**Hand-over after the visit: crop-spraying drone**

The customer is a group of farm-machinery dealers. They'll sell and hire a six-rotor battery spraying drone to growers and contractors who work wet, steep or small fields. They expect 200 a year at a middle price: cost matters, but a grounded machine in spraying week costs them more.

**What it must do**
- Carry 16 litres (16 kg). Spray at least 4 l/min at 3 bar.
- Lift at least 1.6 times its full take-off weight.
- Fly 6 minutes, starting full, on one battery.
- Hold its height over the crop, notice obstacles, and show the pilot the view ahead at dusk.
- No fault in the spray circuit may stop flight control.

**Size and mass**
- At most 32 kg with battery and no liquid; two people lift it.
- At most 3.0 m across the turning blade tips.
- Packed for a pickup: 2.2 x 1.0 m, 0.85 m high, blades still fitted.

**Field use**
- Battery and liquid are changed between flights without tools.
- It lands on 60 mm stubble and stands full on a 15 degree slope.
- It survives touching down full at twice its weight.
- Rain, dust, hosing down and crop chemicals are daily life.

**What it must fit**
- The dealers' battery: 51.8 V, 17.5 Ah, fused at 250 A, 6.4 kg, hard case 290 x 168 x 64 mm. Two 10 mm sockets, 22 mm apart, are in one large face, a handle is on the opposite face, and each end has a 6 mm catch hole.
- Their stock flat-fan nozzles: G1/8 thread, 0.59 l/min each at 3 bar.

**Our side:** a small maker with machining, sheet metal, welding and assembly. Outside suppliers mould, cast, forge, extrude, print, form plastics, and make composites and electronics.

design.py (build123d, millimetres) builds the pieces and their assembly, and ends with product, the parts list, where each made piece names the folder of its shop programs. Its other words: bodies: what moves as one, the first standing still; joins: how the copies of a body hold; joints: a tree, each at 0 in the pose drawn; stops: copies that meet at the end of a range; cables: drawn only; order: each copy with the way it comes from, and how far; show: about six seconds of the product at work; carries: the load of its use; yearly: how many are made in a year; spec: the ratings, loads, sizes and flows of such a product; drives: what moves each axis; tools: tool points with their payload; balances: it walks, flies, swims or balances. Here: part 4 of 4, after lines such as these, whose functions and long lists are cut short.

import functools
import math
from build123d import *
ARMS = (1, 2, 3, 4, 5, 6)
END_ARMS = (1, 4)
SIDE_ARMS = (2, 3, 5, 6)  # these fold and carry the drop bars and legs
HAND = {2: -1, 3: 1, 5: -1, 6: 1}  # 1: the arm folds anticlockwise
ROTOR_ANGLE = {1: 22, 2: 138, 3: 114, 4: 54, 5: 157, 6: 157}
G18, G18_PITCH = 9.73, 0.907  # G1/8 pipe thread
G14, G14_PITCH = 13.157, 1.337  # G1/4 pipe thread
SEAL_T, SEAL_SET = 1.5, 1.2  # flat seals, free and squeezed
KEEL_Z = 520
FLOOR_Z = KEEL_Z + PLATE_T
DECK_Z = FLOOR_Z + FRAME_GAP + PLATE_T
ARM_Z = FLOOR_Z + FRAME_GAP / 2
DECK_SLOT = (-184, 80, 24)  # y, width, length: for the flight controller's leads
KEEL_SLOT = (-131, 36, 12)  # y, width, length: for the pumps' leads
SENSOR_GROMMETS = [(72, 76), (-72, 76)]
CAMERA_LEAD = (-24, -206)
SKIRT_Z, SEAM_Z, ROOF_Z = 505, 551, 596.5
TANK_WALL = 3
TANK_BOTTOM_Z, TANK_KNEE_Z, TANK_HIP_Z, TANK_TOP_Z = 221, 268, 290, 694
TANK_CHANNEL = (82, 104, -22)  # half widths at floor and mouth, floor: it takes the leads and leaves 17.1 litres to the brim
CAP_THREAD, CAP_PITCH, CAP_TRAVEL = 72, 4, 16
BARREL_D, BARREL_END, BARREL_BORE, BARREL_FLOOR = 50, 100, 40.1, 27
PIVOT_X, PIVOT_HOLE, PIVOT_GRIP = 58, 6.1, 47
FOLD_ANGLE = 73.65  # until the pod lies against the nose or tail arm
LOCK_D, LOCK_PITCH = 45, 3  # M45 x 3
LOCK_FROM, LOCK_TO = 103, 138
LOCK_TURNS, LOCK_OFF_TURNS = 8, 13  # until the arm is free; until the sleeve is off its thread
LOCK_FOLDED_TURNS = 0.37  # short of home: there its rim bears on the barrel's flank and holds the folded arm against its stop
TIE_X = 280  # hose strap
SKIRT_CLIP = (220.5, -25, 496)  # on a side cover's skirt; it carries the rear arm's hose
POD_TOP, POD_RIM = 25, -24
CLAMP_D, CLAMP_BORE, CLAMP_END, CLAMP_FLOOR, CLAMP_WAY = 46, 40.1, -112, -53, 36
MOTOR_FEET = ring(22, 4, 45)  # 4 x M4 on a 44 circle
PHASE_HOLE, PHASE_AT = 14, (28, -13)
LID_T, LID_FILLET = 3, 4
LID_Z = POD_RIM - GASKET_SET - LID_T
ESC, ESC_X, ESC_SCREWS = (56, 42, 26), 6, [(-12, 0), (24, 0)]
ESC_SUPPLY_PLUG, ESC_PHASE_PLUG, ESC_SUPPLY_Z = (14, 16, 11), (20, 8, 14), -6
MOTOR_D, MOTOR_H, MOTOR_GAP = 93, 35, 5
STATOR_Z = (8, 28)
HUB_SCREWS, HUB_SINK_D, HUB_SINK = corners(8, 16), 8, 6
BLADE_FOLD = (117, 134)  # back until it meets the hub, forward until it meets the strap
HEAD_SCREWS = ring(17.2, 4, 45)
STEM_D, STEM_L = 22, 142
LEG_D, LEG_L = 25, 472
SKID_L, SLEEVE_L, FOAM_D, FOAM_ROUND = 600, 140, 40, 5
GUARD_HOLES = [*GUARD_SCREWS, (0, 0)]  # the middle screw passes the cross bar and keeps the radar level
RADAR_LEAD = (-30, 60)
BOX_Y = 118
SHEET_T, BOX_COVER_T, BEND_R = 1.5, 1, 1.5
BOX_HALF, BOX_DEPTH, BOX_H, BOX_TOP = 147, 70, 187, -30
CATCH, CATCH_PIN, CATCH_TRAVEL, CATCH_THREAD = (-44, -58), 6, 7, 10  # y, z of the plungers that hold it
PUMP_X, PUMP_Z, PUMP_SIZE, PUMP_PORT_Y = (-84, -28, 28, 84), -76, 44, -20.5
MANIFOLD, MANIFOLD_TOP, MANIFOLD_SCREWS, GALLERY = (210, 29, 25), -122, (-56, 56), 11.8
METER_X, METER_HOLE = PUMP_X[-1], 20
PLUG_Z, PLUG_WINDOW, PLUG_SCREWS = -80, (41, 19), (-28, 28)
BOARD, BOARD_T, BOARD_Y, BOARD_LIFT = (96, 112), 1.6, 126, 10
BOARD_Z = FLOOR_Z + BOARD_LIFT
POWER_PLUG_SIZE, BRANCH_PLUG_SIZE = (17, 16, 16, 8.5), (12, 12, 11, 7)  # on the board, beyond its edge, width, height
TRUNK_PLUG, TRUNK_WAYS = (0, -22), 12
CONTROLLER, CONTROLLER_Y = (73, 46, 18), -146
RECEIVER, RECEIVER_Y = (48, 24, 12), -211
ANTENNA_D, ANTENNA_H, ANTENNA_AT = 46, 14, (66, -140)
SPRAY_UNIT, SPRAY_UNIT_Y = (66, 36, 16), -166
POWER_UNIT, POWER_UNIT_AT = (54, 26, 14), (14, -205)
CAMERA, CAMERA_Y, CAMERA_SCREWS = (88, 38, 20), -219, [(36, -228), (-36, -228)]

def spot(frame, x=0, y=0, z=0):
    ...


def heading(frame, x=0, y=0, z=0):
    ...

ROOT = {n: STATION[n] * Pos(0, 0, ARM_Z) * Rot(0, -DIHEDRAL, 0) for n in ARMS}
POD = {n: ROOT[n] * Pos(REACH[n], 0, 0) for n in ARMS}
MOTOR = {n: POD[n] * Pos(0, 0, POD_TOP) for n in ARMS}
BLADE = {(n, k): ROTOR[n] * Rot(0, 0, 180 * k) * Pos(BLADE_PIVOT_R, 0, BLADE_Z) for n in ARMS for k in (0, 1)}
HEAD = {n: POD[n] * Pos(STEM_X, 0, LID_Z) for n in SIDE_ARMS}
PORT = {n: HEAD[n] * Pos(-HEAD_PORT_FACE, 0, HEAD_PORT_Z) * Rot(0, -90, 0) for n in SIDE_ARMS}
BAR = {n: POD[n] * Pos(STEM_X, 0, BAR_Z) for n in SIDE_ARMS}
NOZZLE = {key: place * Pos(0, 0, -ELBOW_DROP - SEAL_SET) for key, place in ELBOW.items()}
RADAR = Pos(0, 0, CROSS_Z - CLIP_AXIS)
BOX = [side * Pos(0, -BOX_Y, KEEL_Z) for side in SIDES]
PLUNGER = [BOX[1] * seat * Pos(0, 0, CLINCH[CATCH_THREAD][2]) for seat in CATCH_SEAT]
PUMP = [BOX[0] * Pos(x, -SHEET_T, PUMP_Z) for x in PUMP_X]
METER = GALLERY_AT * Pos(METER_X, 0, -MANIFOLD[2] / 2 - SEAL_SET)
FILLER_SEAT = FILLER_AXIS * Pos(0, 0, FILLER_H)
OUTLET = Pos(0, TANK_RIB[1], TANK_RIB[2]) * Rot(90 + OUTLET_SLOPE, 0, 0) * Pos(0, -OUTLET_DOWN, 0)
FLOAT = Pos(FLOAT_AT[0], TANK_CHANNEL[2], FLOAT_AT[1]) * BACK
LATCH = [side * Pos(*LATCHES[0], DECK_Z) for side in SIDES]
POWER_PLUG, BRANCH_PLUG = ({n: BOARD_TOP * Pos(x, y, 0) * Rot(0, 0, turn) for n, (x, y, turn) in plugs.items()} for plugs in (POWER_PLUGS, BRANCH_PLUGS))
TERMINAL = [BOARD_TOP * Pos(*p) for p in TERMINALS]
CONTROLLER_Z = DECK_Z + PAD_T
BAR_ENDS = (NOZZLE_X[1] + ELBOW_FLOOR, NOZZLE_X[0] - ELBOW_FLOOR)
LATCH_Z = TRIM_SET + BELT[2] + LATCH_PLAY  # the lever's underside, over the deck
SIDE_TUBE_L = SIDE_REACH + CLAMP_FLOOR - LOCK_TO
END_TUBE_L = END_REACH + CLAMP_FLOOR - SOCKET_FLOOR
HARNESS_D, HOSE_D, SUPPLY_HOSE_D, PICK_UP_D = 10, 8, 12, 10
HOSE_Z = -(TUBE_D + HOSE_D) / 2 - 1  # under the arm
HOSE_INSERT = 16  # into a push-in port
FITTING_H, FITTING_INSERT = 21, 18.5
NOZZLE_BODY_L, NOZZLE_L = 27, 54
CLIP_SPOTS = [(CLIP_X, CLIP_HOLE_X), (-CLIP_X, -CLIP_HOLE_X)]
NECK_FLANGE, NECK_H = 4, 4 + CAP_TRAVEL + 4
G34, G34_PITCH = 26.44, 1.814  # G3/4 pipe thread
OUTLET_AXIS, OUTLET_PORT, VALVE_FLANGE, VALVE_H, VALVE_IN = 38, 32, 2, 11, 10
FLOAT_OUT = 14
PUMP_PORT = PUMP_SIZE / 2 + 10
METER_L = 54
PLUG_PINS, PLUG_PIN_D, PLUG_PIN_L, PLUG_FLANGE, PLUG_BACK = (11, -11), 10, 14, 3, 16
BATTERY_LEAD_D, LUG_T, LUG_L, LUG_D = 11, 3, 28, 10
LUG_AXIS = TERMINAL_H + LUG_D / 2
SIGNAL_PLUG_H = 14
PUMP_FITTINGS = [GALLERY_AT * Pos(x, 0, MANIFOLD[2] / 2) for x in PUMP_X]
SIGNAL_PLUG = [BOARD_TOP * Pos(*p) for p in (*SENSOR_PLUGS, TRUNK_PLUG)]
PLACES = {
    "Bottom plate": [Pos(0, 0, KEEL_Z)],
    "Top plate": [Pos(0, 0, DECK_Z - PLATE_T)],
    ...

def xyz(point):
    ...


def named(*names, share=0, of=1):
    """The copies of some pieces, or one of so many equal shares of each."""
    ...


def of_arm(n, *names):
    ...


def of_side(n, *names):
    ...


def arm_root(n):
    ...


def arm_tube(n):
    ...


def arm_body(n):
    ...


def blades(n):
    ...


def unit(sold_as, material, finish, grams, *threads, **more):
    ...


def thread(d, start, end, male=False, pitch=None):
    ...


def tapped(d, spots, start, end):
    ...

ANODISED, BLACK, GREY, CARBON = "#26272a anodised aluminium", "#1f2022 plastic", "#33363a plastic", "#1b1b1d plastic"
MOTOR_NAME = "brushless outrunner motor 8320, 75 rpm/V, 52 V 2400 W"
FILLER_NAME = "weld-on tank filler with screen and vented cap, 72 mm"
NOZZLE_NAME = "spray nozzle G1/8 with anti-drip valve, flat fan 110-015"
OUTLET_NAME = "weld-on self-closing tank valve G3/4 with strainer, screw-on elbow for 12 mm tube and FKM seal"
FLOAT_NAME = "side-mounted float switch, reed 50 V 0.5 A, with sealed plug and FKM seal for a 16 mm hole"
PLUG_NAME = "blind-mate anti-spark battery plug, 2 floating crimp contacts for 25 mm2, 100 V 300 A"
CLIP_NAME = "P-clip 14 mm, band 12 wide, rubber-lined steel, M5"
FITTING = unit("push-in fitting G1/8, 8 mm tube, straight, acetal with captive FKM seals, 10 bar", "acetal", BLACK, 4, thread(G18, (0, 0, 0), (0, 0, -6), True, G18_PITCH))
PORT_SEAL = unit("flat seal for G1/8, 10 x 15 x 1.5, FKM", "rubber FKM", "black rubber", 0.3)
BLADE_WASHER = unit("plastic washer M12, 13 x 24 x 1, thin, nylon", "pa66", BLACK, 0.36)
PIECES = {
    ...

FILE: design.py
    "Lower blade washer": BLADE_WASHER, "Upper blade washer": BLADE_WASHER,
    "Hose tie": unit("black nylon cable tie 4.8 wide, drawn round arm and hose", "pa66", BLACK, 1.45, flexible=True),
    "Skirt clip": unit("edge clip for a 2.5 mm panel and 8 mm tube, nylon", "pa66", BLACK, 1.4, flexible=True),
    "Skid plug": unit("tube end plug or cap, plug for tube dia. 25 x 1-2.5", "polyethylene", BLACK, 2.9),
    "Clip band": unit(CLIP_NAME, "zinc steel", "zinc steel", 6.3, flexible=True),
    "Clip liner": unit(CLIP_NAME, "rubber", "black rubber", 1.5, flexible=True),
    "Hose fitting": FITTING, "Pump fitting": FITTING,
    "Port plug": unit("screw plug G1/4 with collar, PVDF, hexagon socket 6", "PVDF", BLACK, 3.6, thread(G14, (0, 0, -2), (0, 0, -12), True, G14_PITCH)),
    "Sealing ring": unit("flat seal for G1/4, 13 x 18 x 1.5, FKM", "rubber FKM", "black rubber", 0.35),
    "Nozzle seal": PORT_SEAL, "Meter seal": PORT_SEAL,
    "Side arm tube": unit(f"carbon fibre tube 40 x 37, {SIDE_TUBE_L} long, drilled", "carbon fibre", CARBON, 153),
    "End arm tube": unit(f"carbon fibre tube 40 x 37, {END_TUBE_L} long, drilled", "carbon fibre", CARBON, 173),
    "Leg": unit(f"carbon fibre tube 25 x 23, {LEG_L} long, drilled", "carbon fibre", CARBON, 55),
    "Stem": unit(f"carbon fibre tube 22 x 20, {STEM_L} long", "carbon fibre", CARBON, 14.5),
    "Spray bar": unit(f"carbon fibre tube 14 x 12, {BAR_ENDS[1] - BAR_ENDS[0]} long, drilled", "carbon fibre", CARBON, 11),
    "Motor base": unit(MOTOR_NAME, "aluminium", ANODISED, 85, *tapped(4, MOTOR_FEET, 0, STATOR_Z[0])),
    "Motor stator": unit(MOTOR_NAME, "electrical steel and copper", "copper", 320),
    "Motor bell": unit(MOTOR_NAME, "steel", ANODISED, 195, *tapped(4, HUB_SCREWS, MOTOR_H, MOTOR_H - 6.5)),
    "Motor bearing": unit(MOTOR_NAME, "bearing steel", "steel", 10),
    "Motor controller": unit("potted motor controller 14S 60 A, surge 100 V, with sealed plugs, opto-isolated throttle input and position lamp", "aluminium", ANODISED, 110, *tapped(3, ESC_SCREWS, 0, 6)),

    "Nozzle body": unit(NOZZLE_NAME, "acetal", BLACK, 17, thread(G18, (0, 0, 0), (0, 0, 7), True, G18_PITCH)),
    "Nozzle cap": unit(NOZZLE_NAME, "acetal", "#e2401a plastic", 8),
    "Filler neck": unit(FILLER_NAME, "HDPE", "#ddd5bd plastic", 38, thread(CAP_THREAD, (0, 0, NECK_FLANGE + 3), (0, 0, NECK_H), True, CAP_PITCH)),
    "Filler screen": unit(FILLER_NAME, "stainless steel 316", "stainless steel", 14),
    "Filler cap": unit(FILLER_NAME, "PP", GREY, 60, thread(CAP_THREAD, (0, 0, NECK_FLANGE + 1), (0, 0, NECK_H), False, CAP_PITCH)),
    "Outlet valve": unit(OUTLET_NAME, "HDPE", BLACK, 10, thread(G34, (0, 0, VALVE_FLANGE), (0, 0, VALVE_H), True, G34_PITCH)),
    "Outlet": unit(OUTLET_NAME, "PP", BLACK, 26, thread(G34, (0, 0, VALVE_FLANGE + 1), (0, 0, VALVE_H + SEAL_SET), False, G34_PITCH)),
    "Outlet seal": unit(OUTLET_NAME, "rubber FKM", "black rubber", 0.9),
    "Float switch": unit(FLOAT_NAME, "PP", BLACK, 14),
    "Float seal": unit(FLOAT_NAME, "rubber FKM", "black rubber", 2),
    "Pump": unit("brushless diaphragm pump 48 V 25 W, 1.2 L/min at 3 bar, with 8 mm stem and push-in port", "PA6-GF30", BLACK, 190),
    "Flow meter": unit("electromagnetic flow meter G1/8, 0.3 to 6 L/min, 5 V, with push-in port for 12 mm tube", "PP", BLACK, 55, thread(G18, (0, 0, 0), (0, 0, 8), True, G18_PITCH)),
    "Radar": unit("rotating terrain and obstacle radar 24 GHz, 12 V 12 W, CAN", "ASA", BLACK, 700, *tapped(4, GUARD_HOLES, 0, -10), *tapped(5, CLIP_SPOTS, 0, -10)),
    "Battery": unit("battery pack in a hard case with handle, 14 lithium cells, 51.8 V 17.5 Ah, with protection board, 250 A fuse, thermistor and switch", "PC-ABS", GREY, 6400),
    "Battery plug": unit(PLUG_NAME, "PA6-GF30", BLACK, 18),
    "Battery pin": unit(PLUG_NAME, "brass", "gold", 23),
    "Power connector": unit("sealed connector pair IP67, 2 poles of 60 A and 2 signal poles, latching", "PA6", "#e0b020 plastic", 12),
    "Branch connector": unit("sealed connector pair IP67, 2 poles of 15 A, latching", "PA6", "#e0b020 plastic", 4),
    "Sensor connector": unit("sealed connector pair IP67, 4 poles, 2 mm pitch, latching", "PA6", "white plastic", 1.8),
    "Trunk connector": unit("sealed connector pair IP67, 12 poles, 2 mm pitch, latching", "PA6", "white plastic", 4),
    "Flight controller": unit("flight controller for crop sprayers with gyroscopes and satellite receiver, 5 V 5 W", "aluminium", ANODISED, 87),
    "Receiver": unit("radio control and telemetry receiver 2.4 GHz, 5 V 1 W", "ABS", BLACK, 16),
    "Antenna": unit("active satellite antenna, 46 mm", "ASA", BLACK, 30),
    "Spray unit": unit("potted pump driver 100 V, 4 channels each limited to 2 A, with flow meter input", "aluminium", ANODISED, 60),
    "Power unit": unit("potted power module 100 V in, 12 V 3 A and 5 V 3 A out, each with its own current limit, with voltage sensor", "aluminium", ANODISED, 41),
    "Camera": unit("forward camera with two lamps, 12 V 6 W", "aluminium", ANODISED, 65, *tapped(3, [(x, y - CAMERA_Y) for x, y in CAMERA_SCREWS], 0, -7)),
}

# Bodies, joints and joins

MOTOR_PARTS = ("Motor base", "Motor stator", "Motor bearing")
POD_PARTS = ("Pod", "Lens", "Clamp screw", "Clocking screw", "Pod gasket", "Pod lid", "Lid screw", "Motor controller", "Controller screw", "Motor screw", *MOTOR_PARTS)
HUB_PARTS = ("Motor bell", "Hub", "Hub screw", "Hub strap", "Blade bush", "Wave washer", "Lower blade washer", "Upper blade washer", "Blade screw")
DROP_BAR_PARTS = ("Stem head", "Head screw", "Hose fitting", "Stem", "Spray tee", "Spray bar", "Spray elbow", "Nozzle seal", "Nozzle body", "Nozzle cap")
BOARD_PARTS = ("Power connector", "Branch connector", "Sensor connector", "Trunk connector", "Battery terminal")
UNLOCKED = 360 * LOCK_TURNS
SENSE = {n: 1 if n % 2 else -1 for n in ARMS}  # 1: the rotor turns anticlockwise
STOWED = {n: 90 - ROTOR_ANGLE[n] for n in ARMS}  # the hub across its arm
TUCKED = {n: {f"blade fold {n}{letter}": way * (90 if n in SIDE_ARMS else -90) for letter, way in zip("ab", (1, -1))} for n in ARMS}  # blades along their arm
FOLDED = {n: HAND[n] * FOLD_ANGLE for n in SIDE_ARMS}
NEIGHBOUR = {n: (n - 1 + HAND[n]) % 6 + 1 for n in SIDE_ARMS}

BODIES = {
    "frame": named("Bottom plate"),
    **{f"arm {n}": [*of_side(n, "Knuckle", "Lock ring", "Side arm tube", "Arm rivet", "Hose tie", *DROP_BAR_PARTS), *of_arm(n, *POD_PARTS)] for n in SIDE_ARMS},
    **{f"sleeve {n}": of_side(n, "Lock sleeve") for n in SIDE_ARMS},
    **{f"rotor {n}": of_arm(n, *HUB_PARTS) for n in ARMS},
    **{f"blade {n}{'ab'[k]}": [blades(n)[k]] for n, k in BLADE},
    "cap": named("Filler cap"),
    "battery": named("Battery"),
    **{f"plunger {k}": [f"Plunger pin-{k}"] for k in (1, 2)},
    **{f"latch {k}": [f"Latch lever-{k}"] for k in (1, 2)},
}


def joint(name, kind, on, moves, frame, axis=(0, 0, 1), **more):
    return {"name": name, "type": kind, "on": on, "moves": moves, "at": xyz(frame.position), "axis": xyz(heading(frame, *axis)), **more}


JOINTS = [
    # Only the side arms fold; nose and tail sit in plain sockets
    # The sleeve holds an arm both open and folded, and its O-ring keeps it from working loose
    *(joint(f"fold {n}", "hinge", "frame", f"arm {n}", ROOT[n] * Pos(PIVOT_X, 0, 0), range=sorted((0, FOLDED[n])), holds_by=[*of_side(n, "Lock sleeve"), arm_root(n)],
            after={f"lock {n}": UNLOCKED, f"spin {n}": STOWED[n], f"spin {NEIGHBOUR[n]}": STOWED[NEIGHBOUR[n]], **TUCKED[n]}) for n in SIDE_ARMS),
    # Off its thread a sleeve stays captive on its arm
    *(joint(f"lock {n}", "screw", f"arm {n}", f"sleeve {n}", ROOT[n] * Pos(LOCK_TO, 0, 0), (1, 0, 0), pitch=LOCK_PITCH, range=[0, 360 * LOCK_OFF_TURNS], comes_out=True,
            holds_by=of_side(n, "Lock ring", "Lock sleeve")) for n in SIDE_ARMS),
    *(joint(f"spin {n}", "hinge", arm_body(n), f"rotor {n}", MOTOR[n] * Pos(0, 0, MOTOR_H / 2)) for n in ARMS),
    *(joint(f"blade fold {n}{'ab'[k]}", "hinge", f"rotor {n}", f"blade {n}{'ab'[k]}", place, range=sorted((-SENSE[n] * BLADE_FOLD[0], SENSE[n] * BLADE_FOLD[1])),
            holds_by=[of_arm(n, "Upper blade washer")[k], blades(n)[k]])
      for (n, k), place in BLADE.items()),
    joint("filler", "screw", "frame", "cap", FILLER_SEAT, pitch=CAP_PITCH, range=[0, 360 * CAP_TRAVEL / CAP_PITCH], comes_out=True),
    *(joint(f"tank latch {k}", "hinge", "frame", f"latch {k}", place * Pos(0, 0, LATCH_Z), holds_by=[f"Latch post-{k}", f"Latch lever-{k}"]) for k, place in enumerate(LATCH, 1)),
    *(joint(f"battery catch {k}", "slide", "frame", f"plunger {k}", place, range=[0, CATCH_TRAVEL], holds_by=[f"Plunger body-{k}", f"Plunger pin-{k}"]) for k, place in enumerate(PLUNGER, 1)),
    joint("battery", "slide", "frame", "battery", BOX[1] * Pos(0, 0, PLUG_Z), (0, -1, 0), range=[0, BOX_DEPTH], comes_out=True, holds_by=["Plunger pin-1", "Battery-1"],
          after={f"battery catch {k}": CATCH_TRAVEL for k in (1, 2)}),
]

CARRIER_NUTS = {"Pump carrier-1": named("Clinch nut", share=0, of=3) + named("Clinch nut", share=2, of=3) + named("Pump nut"),
                "Battery carrier-1": named("Clinch nut", share=1, of=3) + named("Plunger nut")}

JOINS = [
    *([arm_tube(n), of_side(n, "Knuckle")[0] if n in SIDE_ARMS else arm_root(n), "glue"] for n in ARMS),
    *([*of_arm(n, "Pod"), arm_tube(n), "clamp"] for n in ARMS),
    *([*of_arm(n, "Lens", "Pod"), "glue"] for n in ARMS),
    *([*of_side(n, *pair), "glue"] for n in SIDE_ARMS for pair in (("Stem", "Stem head"), ("Stem", "Spray tee"), ("Spray bar", "Spray tee"))),
    *([elbow, *of_side(n, "Spray bar"), "glue"] for n in SIDE_ARMS for elbow in of_side(n, "Spray elbow")),
    *([*of_side(n, "Hose tie"), arm_tube(n), "tie"] for n in SIDE_ARMS),
    *([clip, cover, "clamp"] for clip, cover in zip(named("Skirt clip"), named("Left cover", "Right cover"))),
    *([*of_side(n, "Brace collar", "Leg"), "clamp"] for n in SIDE_ARMS),
    *([end, f"Skid-{k + 1}", "press"] for k in (0, 1) for end in named("Skid sleeve", "Skid plug", share=k, of=2)),
    *([clip, "Cross bar-1", "clamp"] for clip in named("Clip liner")),
    *([nut, host, "press"] for host, nuts in CARRIER_NUTS.items() for nut in nuts),
    *([pin, arm_root(n), "press"] for n in ARMS for pin in of_arm(n, "Root pin")),
    *([rivet, *of_side(n, "Knuckle"), "stake"] for n in SIDE_ARMS for rivet in of_side(n, "Arm rivet")),
    *([rivet, arm_tube(n), "stake"] for k, n in enumerate(END_ARMS) for rivet in named("Socket rivet", share=k, of=2)),
    *([*of_side(n, "Root seal"), arm_root(n), "press"] for n in SIDE_ARMS),
    *([nut, host, "press"] for name, host in (("Keel nut", "Bottom plate-1"), ("Deck nut", "Top plate-1"), ("Latch nut", "Top plate-1"), ("Gusset stud", "Battery carrier-1")) for nut in named(name)),
    *([nut, gusset, "press"] for nut, gusset in zip(named("Gusset nut"), named("Gusset"))),
    *([fitting, "Tank-1", "weld"] for fitting in named("Filler neck", "Outlet valve")),
    ["Float seal-1", "Tank-1", "press"],
    *([trim, "Bottom plate-1", "glue"] for trim in named("Lower tank trim")),
    # Each connector is drawn as its mated pair; only the socket is soldered to the board
    *([connector, "Distribution board-1", "solder"] for connector in named(*BOARD_PARTS)),
    *(["Potting-1", wetted, "glue"] for wetted in named("Board tray", "Distribution board")),
    # The modules and the pad are stuck on with double-sided tape
    *([module, "Bottom plate-1", "glue"] for module in named("Spray unit", "Power unit")),
    *([module, "Top plate-1", "glue"] for module in ["Pad-1", *named("Receiver", "Antenna")]),
    ["Flight controller-1", "Pad-1", "glue"],
]


# Order of assembly

def put(copies, travel=40, way=(0, 0, 1)):
    """Steps that bring copies in along an axis of their own."""
    steps = {}
    for copy in copies:
        name, number = copy.rsplit("-", 1)
        steps.setdefault(tuple(xyz(heading(PLACES[name][int(number) - 1], *way))), []).append(copy)
    return [{"put": group, "from": list(direction), "travel": travel} for direction, group in steps.items()]


def built(name, first, steps, direction, travel):
    """A group that is built aside on its first copies, and then put on."""
    return [{"group": name, "steps": [{"put": first}, *steps]}, {"put": [f"@{name}"], "from": xyz(direction), "travel": travel}]


def in_turn(names, travel=40, pick=named):
    return [step for name in names for step in put(pick(name), travel)]


ABOVE, BELOW, AHEAD, ASTERN, OUTBOARD = (0, 0, 1), (0, 0, -1), (0, -1, 0), (0, 1, 0), (1, 0, 0)


def pod_steps(n):
    """The harness is drawn through the arm and the open pod, and the controller is plugged in before its lid goes on."""
    return [
        *built(f"pod {n}", of_arm(n, "Pod"), [
            *put(of_arm(n, "Lens"), 20, OUTBOARD),
            {"put": of_arm(n, *MOTOR_PARTS, "Motor bell"), "from": xyz(heading(POD[n], z=1)), "travel": 20},
            *put(of_arm(n, "Motor screw"), 70)], heading(POD[n], x=1), 80),
        *put(of_arm(n, "Clocking screw", "Clamp screw")),
        *put(of_arm(n, "Pod gasket"), 20, BELOW),
        *built(f"lid {n}", of_arm(n, "Pod lid"), put(of_arm(n, "Motor controller")) + put(of_arm(n, "Controller screw")), heading(POD[n], z=-1), 50),
        *put(of_arm(n, "Lid screw"))]


def drop_bar_steps(n):
    elbows = of_side(n, "Spray elbow")
    return [
        *built(f"drop bar {n}", of_side(n, "Spray tee"), [
            *put(of_side(n, "Spray bar"), 200, OUTBOARD),
            *put(elbows, 30, (-1, 0, 0)),
            *in_turn(("Stem", "Stem head", "Hose fitting"), pick=lambda name: of_side(n, name)),
            *put(of_side(n, "Nozzle seal"), 20, BELOW),
            *({"put": list(nozzle), "from": xyz(heading(BAR[n], z=-1)), "travel": 20} for nozzle in zip(of_side(n, "Nozzle body"), of_side(n, "Nozzle cap")))], heading(BAR[n], z=-1), 20),
        *({"put": [screw], "path": [xyz(heading(HEAD[n], z=-1) * 14), xyz(heading(HEAD[n], y=y) * 60)]} for screw, (_, y) in zip(of_side(n, "Head screw"), HEAD_SCREWS))]


def propeller_steps(n):
    return [*in_turn(("Hub", "Hub screw", "Blade bush", "Wave washer", "Lower blade washer"), pick=lambda name: of_arm(n, name)), *put(blades(n)),
            *in_turn(("Upper blade washer", "Hub strap", "Blade screw"), pick=lambda name: of_arm(n, name))]


def lowered_in(copies, lift):
    """Into the pump carrier from ahead, and then down."""
    return {"put": copies, "path": [[0, 0, lift], [0, -2 * BOX_DEPTH, 0]]}


ORDER = [
    {"put": named("Bottom plate")},
    *in_turn(("Keel nut", "Standoff", "Standoff screw", "Grommet")), *put(named("Lower tank trim"), 20, (-1, 0, 0)),
    *built("pump box", named("Pump carrier"), [
        *put(CARRIER_NUTS["Pump carrier-1"], 15),
        {"group": "manifold", "steps": [{"put": named("Manifold")}, *in_turn(("Sealing ring", "Port plug", "Pump fitting"), 20),
                                        *put(named("Meter seal"), 20, BELOW), *put(named("Flow meter"), 20, BELOW)]},
        lowered_in(["@manifold"], 24), *put(named("Manifold screw"), 15),
        lowered_in(named("Pump"), 20), *put(named("Pump screw"), 70)], BELOW, 30),
    *built("battery box", named("Battery carrier"), [
        *put(CARRIER_NUTS["Battery carrier-1"], 15), *put(named("Gusset stud"), 15, BELOW),
        *(step for k in (0, 1) for step in built(f"gusset {k + 1}", [f"Gusset-{k + 1}"], put([f"Gusset nut-{k + 1}"], 10), AHEAD, 15)),
        *put(named("Stud nut"), 15), *put(named("Battery plug", "Battery pin"), 30), *in_turn(("Plug bolt", "Plug nut"), 30)], BELOW, 30),
    *put(named("Keel trim"), 15),
    *put(named("Carrier screw")),
    *built("potted board", named("Board tray"), [
        *built("board", named("Distribution board"), in_turn(BOARD_PARTS, 15), ABOVE, 20),
        {"put": named("Potting"), "in_place": "poured"}], ABOVE, 60),
    *in_turn(("Board screw", "Cable lug", "Terminal screw", "Spray unit", "Power unit")),
    {"put": named("Terminal boot"), "in_place": "opened"},
    *(step for n in ARMS for step in built(f"root {n}", [arm_root(n)], put(of_arm(n, "Root pin"), 15, BELOW), ABOVE, 60)),
    *built("deck", named("Top plate"), [*in_turn(("Deck nut", "Latch nut", "Deck trim"), 10), {"put": named("Upper tank trim"), "in_place": "opened"}], ABOVE, 40),
    {"put": named("Left leg mount", "Right leg mount"), "from": list(BELOW), "travel": 20},
    *put(named("Root bolt"), 75), *put(named("Root nut"), 20),
    *put(named("Leg"), 70, BELOW), *put(named("Leg bolt"), 45), *put(named("Leg nut"), 10),
    *put(named("Brace collar"), 220, BELOW),
    *put(named("Skid"), 30, BELOW), *put(named("Left tee half"), 30, OUTBOARD), *put(named("Right tee half"), 30, (-1, 0, 0)),
    *put(named("Tee bolt"), 45), *put(named("Tee nut"), 10),
    *in_turn(("Skid sleeve", "Skid plug"), SLEEVE_L + 10),
    *put(named("Side brace"), 30, BELOW), *in_turn(("Collar bolt", "Collar nut"), 25),
    {"put": named("Cross bar"), "from": list(BELOW), "travel": 20}, *in_turn(("Cross bolt", "Cross nut"), 30),
    {"put": named("Clip band", "Clip liner"), "in_place": "opened"},
    *built("radar", named("Radar"), in_turn(("Radar guard", "Guard screw", "Radar washer")), BELOW, 40),
    *in_turn(("Clip screw", "Radar screw")),
    *put(named("Root seal"), 110, OUTBOARD),
    *put(named("Knuckle"), 80, OUTBOARD), *put(named("Pivot bolt"), 60), *put(named("Pivot nut"), 12),
    {"put": named("Lock ring"), "in_place": "opened"}, *put(named("Lock sleeve"), 140, OUTBOARD),
    *put(named("Side arm tube", "End arm tube"), 90, OUTBOARD), *put(named("Arm rivet", "Socket rivet"), 15),
    {"put": named("Hose tie"), "in_place": "tied"},
    *(step for n in ARMS for step in pod_steps(n)),
    *(step for n in SIDE_ARMS for step in drop_bar_steps(n)), *put(named("Blank screw"), 10),
    # Every lead is plugged in while the frame is open, and the covers follow
    *put(named("Pad")), *in_turn(("Flight controller", "Receiver", "Antenna")),
    *built("nose", named("Nose hull"), put(named("Camera"), 20, BELOW) + put(named("Camera screw")), AHEAD, 220),
    *put(named("Tail hull"), 220, ASTERN), *put(named("Hull screw"), 220),
    *in_turn(("Rear cover", "Left cover", "Right cover", "Canopy"), 120), *put(named("Cover screw"), 80), *put(named("Skirt clip"), 20, BELOW),
    *put(named("Box cover"), 90, AHEAD), *put(named("Box screw"), 12),
    # Tank and battery go in last, as they do in the field
    *built("tank", named("Tank"), [
        {"put": named("Filler neck", "Filler screen", "Filler cap"), "from": xyz(heading(FILLER_SEAT, z=1)), "travel": 60},
        *put(named("Outlet valve"), 20), *put(named("Float switch", "Float seal"), 60)], ABOVE, 450),
    *put(named("Outlet seal"), 20), *put(named("Outlet"), 20),
    *({"put": [f"Latch post-{k}", f"Latch lever-{k}"], "from": list(ABOVE), "travel": 50} for k in (1, 2)),
    *put(named("Battery"), 90, AHEAD),
    *(step for k in (1, 2) for step in put([f"Plunger body-{k}", f"Plunger pin-{k}"], 20)),
    *(step for n in ARMS for step in propeller_steps(n)),
]


# Cables and hoses

def cable(d, finish, points, arm=None, beyond=0):
    """A run through corner points, each rounded to 3.2 diameters. The last few points ride on an arm."""
    points = [Vector(p) for p in points]
    bodies = ["frame"] * (len(points) - beyond) + [arm] * beyond
    run = [[bodies[0], xyz(points[0]), xyz((points[1] - points[0]).normalized())]]
    for body, before, corner, after in zip(bodies[1:], points, points[1:], points[2:]):
        into, out = (corner - before).normalized(), (after - corner).normalized()
        leg = max(3.2 * d * math.tan(math.radians(into.get_angle(out)) / 2), d)
        run += [[body, xyz(corner - into * leg), xyz(into)], [body, xyz(corner + out * leg), xyz(out)]]
    run.append([bodies[-1], xyz(points[-1]), xyz((points[-1] - points[-2]).normalized())])
    return {"d": d, "finish": finish, "through": run}


def mirrored(points, way):
    return [(way * x, y, z) for x, y, z in points]


BRANCH_D, LEAD_D, WIRE_D = 5, 4, 3
SHEATH, HOSE = "black rubber", "#e6dfcd plastic"
LOW_LANE, HIGH_LANE, TRUNK_LANE = FLOOR_Z + 9, FLOOR_Z + 35, FLOOR_Z + 44  # heights at which leads pass the tank
PORT_Y, PORT_LEVEL = CONTROLLER_Y - CONTROLLER[1] / 2 + 0.5, CONTROLLER_Z + CONTROLLER[2] / 2
SIGNAL_LEVEL = BOARD_Z + BOARD_T + SIGNAL_PLUG_H
HOSE_LEVEL = SKIRT_Z - 7


def round_tank(z, way=1):
    return mirrored([(124, 124, z), (159, 84, z), (159, -84, z), (124, -122, z)], way)


def plug_end(place, size):
    return spot(place, size[1], 0, size[3] / 2)


def battery_lead(k, finish):
    """From the battery's plug up the tank's channel to its terminal."""
    pin, lug, turn = Vector(PLUG_PINS[k], BOX_Y - PLUG_BACK, KEEL_Z + PLUG_Z), spot(TERMINAL[k], 0, -LUG_L, LUG_AXIS), 14
    return cable(BATTERY_LEAD_D, finish, [pin, (pin.X, turn, pin.Z), (lug.X, turn, lug.Z), lug])


def harness(n):
    """From the board to a motor controller: plus, minus and the throttle pair in one sleeve. It passes a pivot on the inside of the fold, and its slack lies in the arm."""
    way = 1 if n < 4 else -1
    start = plug_end(POWER_PLUG[n], POWER_PLUG_SIZE)
    if n == 1:
        inside = [(80, start.Y, ARM_Z - 2), *round_tank(HIGH_LANE), (0, -130, HIGH_LANE - 4), spot(ROOT[n], -50)]
    elif n == 4:
        inside = [start + (0, 11, 0), spot(ROOT[n], -10)]
    elif n in (3, 5):
        inside = [(way * 99, start.Y, ARM_Z - 6), spot(ROOT[n], -30)]
    else:
        inside = [*mirrored([(121, start.Y, LOW_LANE), (159, 84, LOW_LANE), (159, 30, LOW_LANE), (159, -30, ARM_Z - 1.5)], way), spot(ROOT[n], -23.4)]
    side = 10 * HAND.get(n, 0)
    fold = [spot(ROOT[n], BARREL_FLOOR), spot(ROOT[n], PIVOT_X - 6, side), spot(ROOT[n], PIVOT_X + 36, side), spot(ROOT[n], LOCK_TO)] if side else []
    pod = [spot(POD[n], CLAMP_END), spot(POD[n], CLAMP_FLOOR, 0, ESC_SUPPLY_Z), spot(POD[n], ESC_X - ESC[0] / 2 - ESC_SUPPLY_PLUG[0], 0, ESC_SUPPLY_Z)]
    return cable(HARNESS_D, SHEATH, [start, *inside, *fold, *pod], arm_body(n), len(pod) + len(fold) // 2)


def phase_lead(n, k):
    """It lies in a loop on the controller, so that the lid can be lowered to plug it in."""
    (x, y), pitch, turn = PHASE_AT, LEAD_D + 0.2, ESC_X - ESC[0] / 2 + LEAD_D
    x, z = x - (k - 1) * pitch, LID_Z + LID_T + ESC[2] + (k + 0.55) * pitch
    points = [(x, y, POD_TOP), (x, y, z), (turn, y, z), (turn, -y, z), (ESC_X, -y, z)]
    return cable(LEAD_D, SHEATH, [spot(POD[n], *p) for p in points], arm_body(n), len(points))


def branch_lead(name, lane, *points):
    """From the board round the tank's right side."""
    start = plug_end(BRANCH_PLUG[name], BRANCH_PLUG_SIZE)
    return cable(BRANCH_D, SHEATH, [start, start + (-10, 0, 0), (-94, start.Y - 16, lane - 2), *round_tank(lane, -1), *points])


def to_controller(x, *points, d=WIRE_D):
    return cable(d, SHEATH, [*points, (x, DECK_SLOT[0], PORT_LEVEL), (x, PORT_Y, PORT_LEVEL)])


def sensor_lead(d, k, *points):
    (x, y), plug = SENSOR_GROMMETS[k], SIGNAL_PLUG[k].position
    return cable(d, SHEATH, [*points, (x, y, KEEL_Z - 120), (x, y, HIGH_LANE + 4), (plug.X, plug.Y, HIGH_LANE + 4), (plug.X, plug.Y, SIGNAL_LEVEL)])


def box_lead(x, *points):
    """From the spray unit down into the pump box."""
    return cable(WIRE_D, SHEATH, [(x, SPRAY_UNIT_Y + SPRAY_UNIT[1] / 2, LOW_LANE), (x, KEEL_SLOT[0], LOW_LANE), *points])


def pump_lead(k):
    x, inner = PUMP_X[k], k in (1, 2)
    slot, top, z = math.copysign(6 if inner else 13, x), x - math.copysign(12 if inner else 14, x), KEEL_Z + PUMP_Z + PUMP_SIZE / 2
    way = [(slot, KEEL_SLOT[0], z + 34), (top, KEEL_SLOT[0], z + 12)] if inner else [(slot, KEEL_SLOT[0], z + 44), (top, KEEL_SLOT[0] + 5, z + 44)]
    return box_lead(slot, *way, (*way[-1][:2], z))


def spray_hose(n):
    """The inner pumps feed the front arms, the outer pumps the rear arms."""
    way, front = 1 if n < 4 else -1, n in (2, 6)
    x, y, z = spot(PUMP[2 if front else 3], 0, PUMP_PORT_Y + SHEET_T, PUMP_PORT - HOSE_INSERT)
    across = [(x, y, z), (x, y, HOSE_LEVEL + 4), *([(90, -155, HOSE_LEVEL), (215, -160, HOSE_LEVEL)] if front else [(SKIRT_CLIP[0], along, SKIRT_CLIP[2]) for along in (y, 129)])]
    arm = [spot(ROOT[n], TIE_X - 50, 0, HOSE_Z), spot(ROOT[n], TIE_X + 30, 0, HOSE_Z), spot(PORT[n], 0, 0, FITTING_H + 60), spot(PORT[n], 0, 0, FITTING_H - FITTING_INSERT)]
    return cable(HOSE_D, HOSE, [*mirrored(across, way), *arm], arm_body(n), len(arm))


# Supply rails
#   51.8 V (58.8 V full) from the battery, through its protection board, 250 A fuse and switch, 110 A in hover and 245 A at most: a 300 A plug and two 25 mm2 leads
#   to the distribution board, whose surge diode clamps below the 100 V that every unit bears.
#     Six harnesses of two 12 AWG wires, 40 A at most, feed the motor controllers; a twisted pair in each carries the throttle to an opto-isolated input.
#     Three 12 AWG phase leads go on to each motor.
#     A branch fused at 10 A feeds only the spray unit, which drives the four pumps at 0.5 A each, limits each to 2 A and supplies and reads the flow meter.
#     A branch of its own, fused at 5 A, feeds only the power unit, so that no fault in the spray circuit takes the flight controller's supply.
#   12 V, 3 A from the power unit, by way of the flight controller: camera and lamps; radar through the trunk and the board.
#   5 V, 3 A from the power unit: flight controller, receiver, antennas. The float switch only closes an input, through the trunk and the board.
#   There is no stop button: the radio disarms the motor controllers, and the battery's switch cuts every rail.
CABLES = [
    battery_lead(0, "red rubber"), battery_lead(1, SHEATH),
    *(harness(n) for n in ARMS),
    *(phase_lead(n, k) for n in ARMS for k in range(3)),
    branch_lead("spray", HIGH_LANE - 2, (-65, SPRAY_UNIT_Y, LOW_LANE), (-SPRAY_UNIT[0] / 2, SPRAY_UNIT_Y, LOW_LANE)),
    branch_lead("avionics", TRUNK_LANE - 2, (-72, -148, HIGH_LANE), (-48, POWER_UNIT_AT[1] - 8, LOW_LANE - 2), (POWER_UNIT_AT[0] - POWER_UNIT[0] / 2, POWER_UNIT_AT[1] - 8, LOW_LANE - 2)),
    to_controller(24, spot(SIGNAL_PLUG[2], z=SIGNAL_PLUG_H), (0, BOARD_Y + TRUNK_PLUG[1], TRUNK_LANE), *round_tank(TRUNK_LANE), (24, -140, TRUNK_LANE - 2),
                  (24, DECK_SLOT[0], TRUNK_LANE - 5), d=LEAD_D),
    to_controller(12, (12, -198, FLOOR_Z + POWER_UNIT[2]), (12, -198, ARM_Z), (12, DECK_SLOT[0], TRUNK_LANE)),
    to_controller(-12, (-12, -178, FLOOR_Z + SPRAY_UNIT[2]), (-12, -178, ARM_Z), (-12, DECK_SLOT[0], TRUNK_LANE)),
    to_controller(CAMERA_LEAD[0], (*CAMERA_LEAD, SKIRT_Z), (*CAMERA_LEAD, LOW_LANE + 9), (CAMERA_LEAD[0], DECK_SLOT[0], TRUNK_LANE)),
    cable(WIRE_D, SHEATH, [(0, RECEIVER_Y + RECEIVER[1] / 2, DECK_Z + 8), (0, PORT_Y, PORT_LEVEL)]),
    *(cable(WIRE_D, SHEATH, mirrored([(ANTENNA_AT[0] - ANTENNA_D / 2, ANTENNA_AT[1], DECK_Z + 7), (CONTROLLER[0] / 2, ANTENNA_AT[1], DECK_Z + 8)], way)) for way in (1, -1)),
    sensor_lead(WIRE_D, 0, spot(FLOAT, z=FLOAT_OUT), spot(FLOAT, z=FLOAT_OUT + 40)),
    sensor_lead(LEAD_D, 1, spot(RADAR, *RADAR_LEAD, 10), spot(RADAR, *RADAR_LEAD, 16), spot(RADAR, RADAR_LEAD[0], RADAR_LEAD[1] + 20, 45)),
    *(pump_lead(k) for k in range(len(PUMP_X))),
    box_lead(0, (0, KEEL_SLOT[0], KEEL_Z + PUMP_Z), (0, METER.position.Y - 20, MANIFOLD_TOP + KEEL_Z + 10), spot(METER, -METER_X, -20, -20), spot(METER, -11, -20, -20)),
    *(spray_hose(n) for n in SIDE_ARMS),
    cable(SUPPLY_HOSE_D, HOSE, [spot(OUTLET, OUTLET_PORT - HOSE_INSERT, 0, OUTLET_AXIS), spot(OUTLET, METER_X, 0, OUTLET_AXIS), spot(METER, z=-METER_L - 30), spot(METER, z=HOSE_INSERT - METER_L)]),
    cable(PICK_UP_D, HOSE, [spot(OUTLET), spot(OUTLET, z=-45), (0, TANK_CHANNEL[2] - 13, TANK_BOTTOM_Z + TANK_WALL + 1)]),
]

product = {
    "name": "Crop-spraying hexacopter, 16 litres",
    "yearly": 200,
    "pieces": PIECES,
    "bodies": BODIES,
    "joins": JOINS,
    "joints": JOINTS,
    "stops": [*({"joint": f"fold {n}", "at": 0, "between": [*of_side(n, "Knuckle"), arm_root(n)]} for n in SIDE_ARMS),
              *({"joint": f"fold {n}", "at": FOLDED[n], "between": [*of_arm(n, "Pod"), arm_tube(NEIGHBOUR[n])]} for n in SIDE_ARMS),
              {"joint": "battery", "at": 0, "between": ["Battery-1", "Battery carrier-1"]}],
    "drives": [{"joint": f"spin {n}", "by": of_arm(n, "Motor stator", "Motor bell"), "rated": 3.2, "peak": 5, "speed": 19800} for n in ARMS],
    "tools": [{"on": "Tank-1", "at": [0, -17, 478], "payload_kg": 16}],  # the liquid, taken at its centre of gravity
    "carries": [{"on": ["Tank-1"], "newtons": 160}],
    "balances": True,
    "cables": CABLES,
    "order": ORDER,
    "show": [
        {"move": {f"spin {n}": 1440 * SENSE[n] for n in ARMS}, "seconds": 3, "steady": True},
        {"move": {**{f"spin {n}": 1440 * SENSE[n] + STOWED[n] for n in ARMS}, **{f"lock {n}": UNLOCKED for n in SIDE_ARMS}}, "seconds": 1},
        {"move": {name: angle for n in ARMS for name, angle in TUCKED[n].items()}, "seconds": 1},
        {"move": {f"fold {n}": FOLDED[n] for n in SIDE_ARMS}, "seconds": 1.5},
        {"move": {f"lock {n}": 360 * LOCK_FOLDED_TURNS for n in SIDE_ARMS}, "seconds": 0.8},
    ],
    "spec": {
        "grams": 24900,  # dry, with its battery
        "volts": 51.8, "watts": 5200,
        "loads": [{"on": pod, "newtons": 132, "way": xyz(heading(POD[n], z=1)), "at": xyz(MOTOR[n].position)} for n in (1, 2) for pod in of_arm(n, "Pod")],  # full thrust
        "flows": [{"of": "water", "bar": 3, "in": xyz(spot(METER, z=5 - METER_L)), "out": xyz(PUMP_FITTINGS[0].position), "bore": 5},
                  *({"of": "water", "bar": 3, "in": xyz(spot(PORT[2], z=1)), "out": xyz(spot(NOZZLE[2, k], z=-NOZZLE_BODY_L)), "bore": 4} for k in (0, 1))],
    },
}
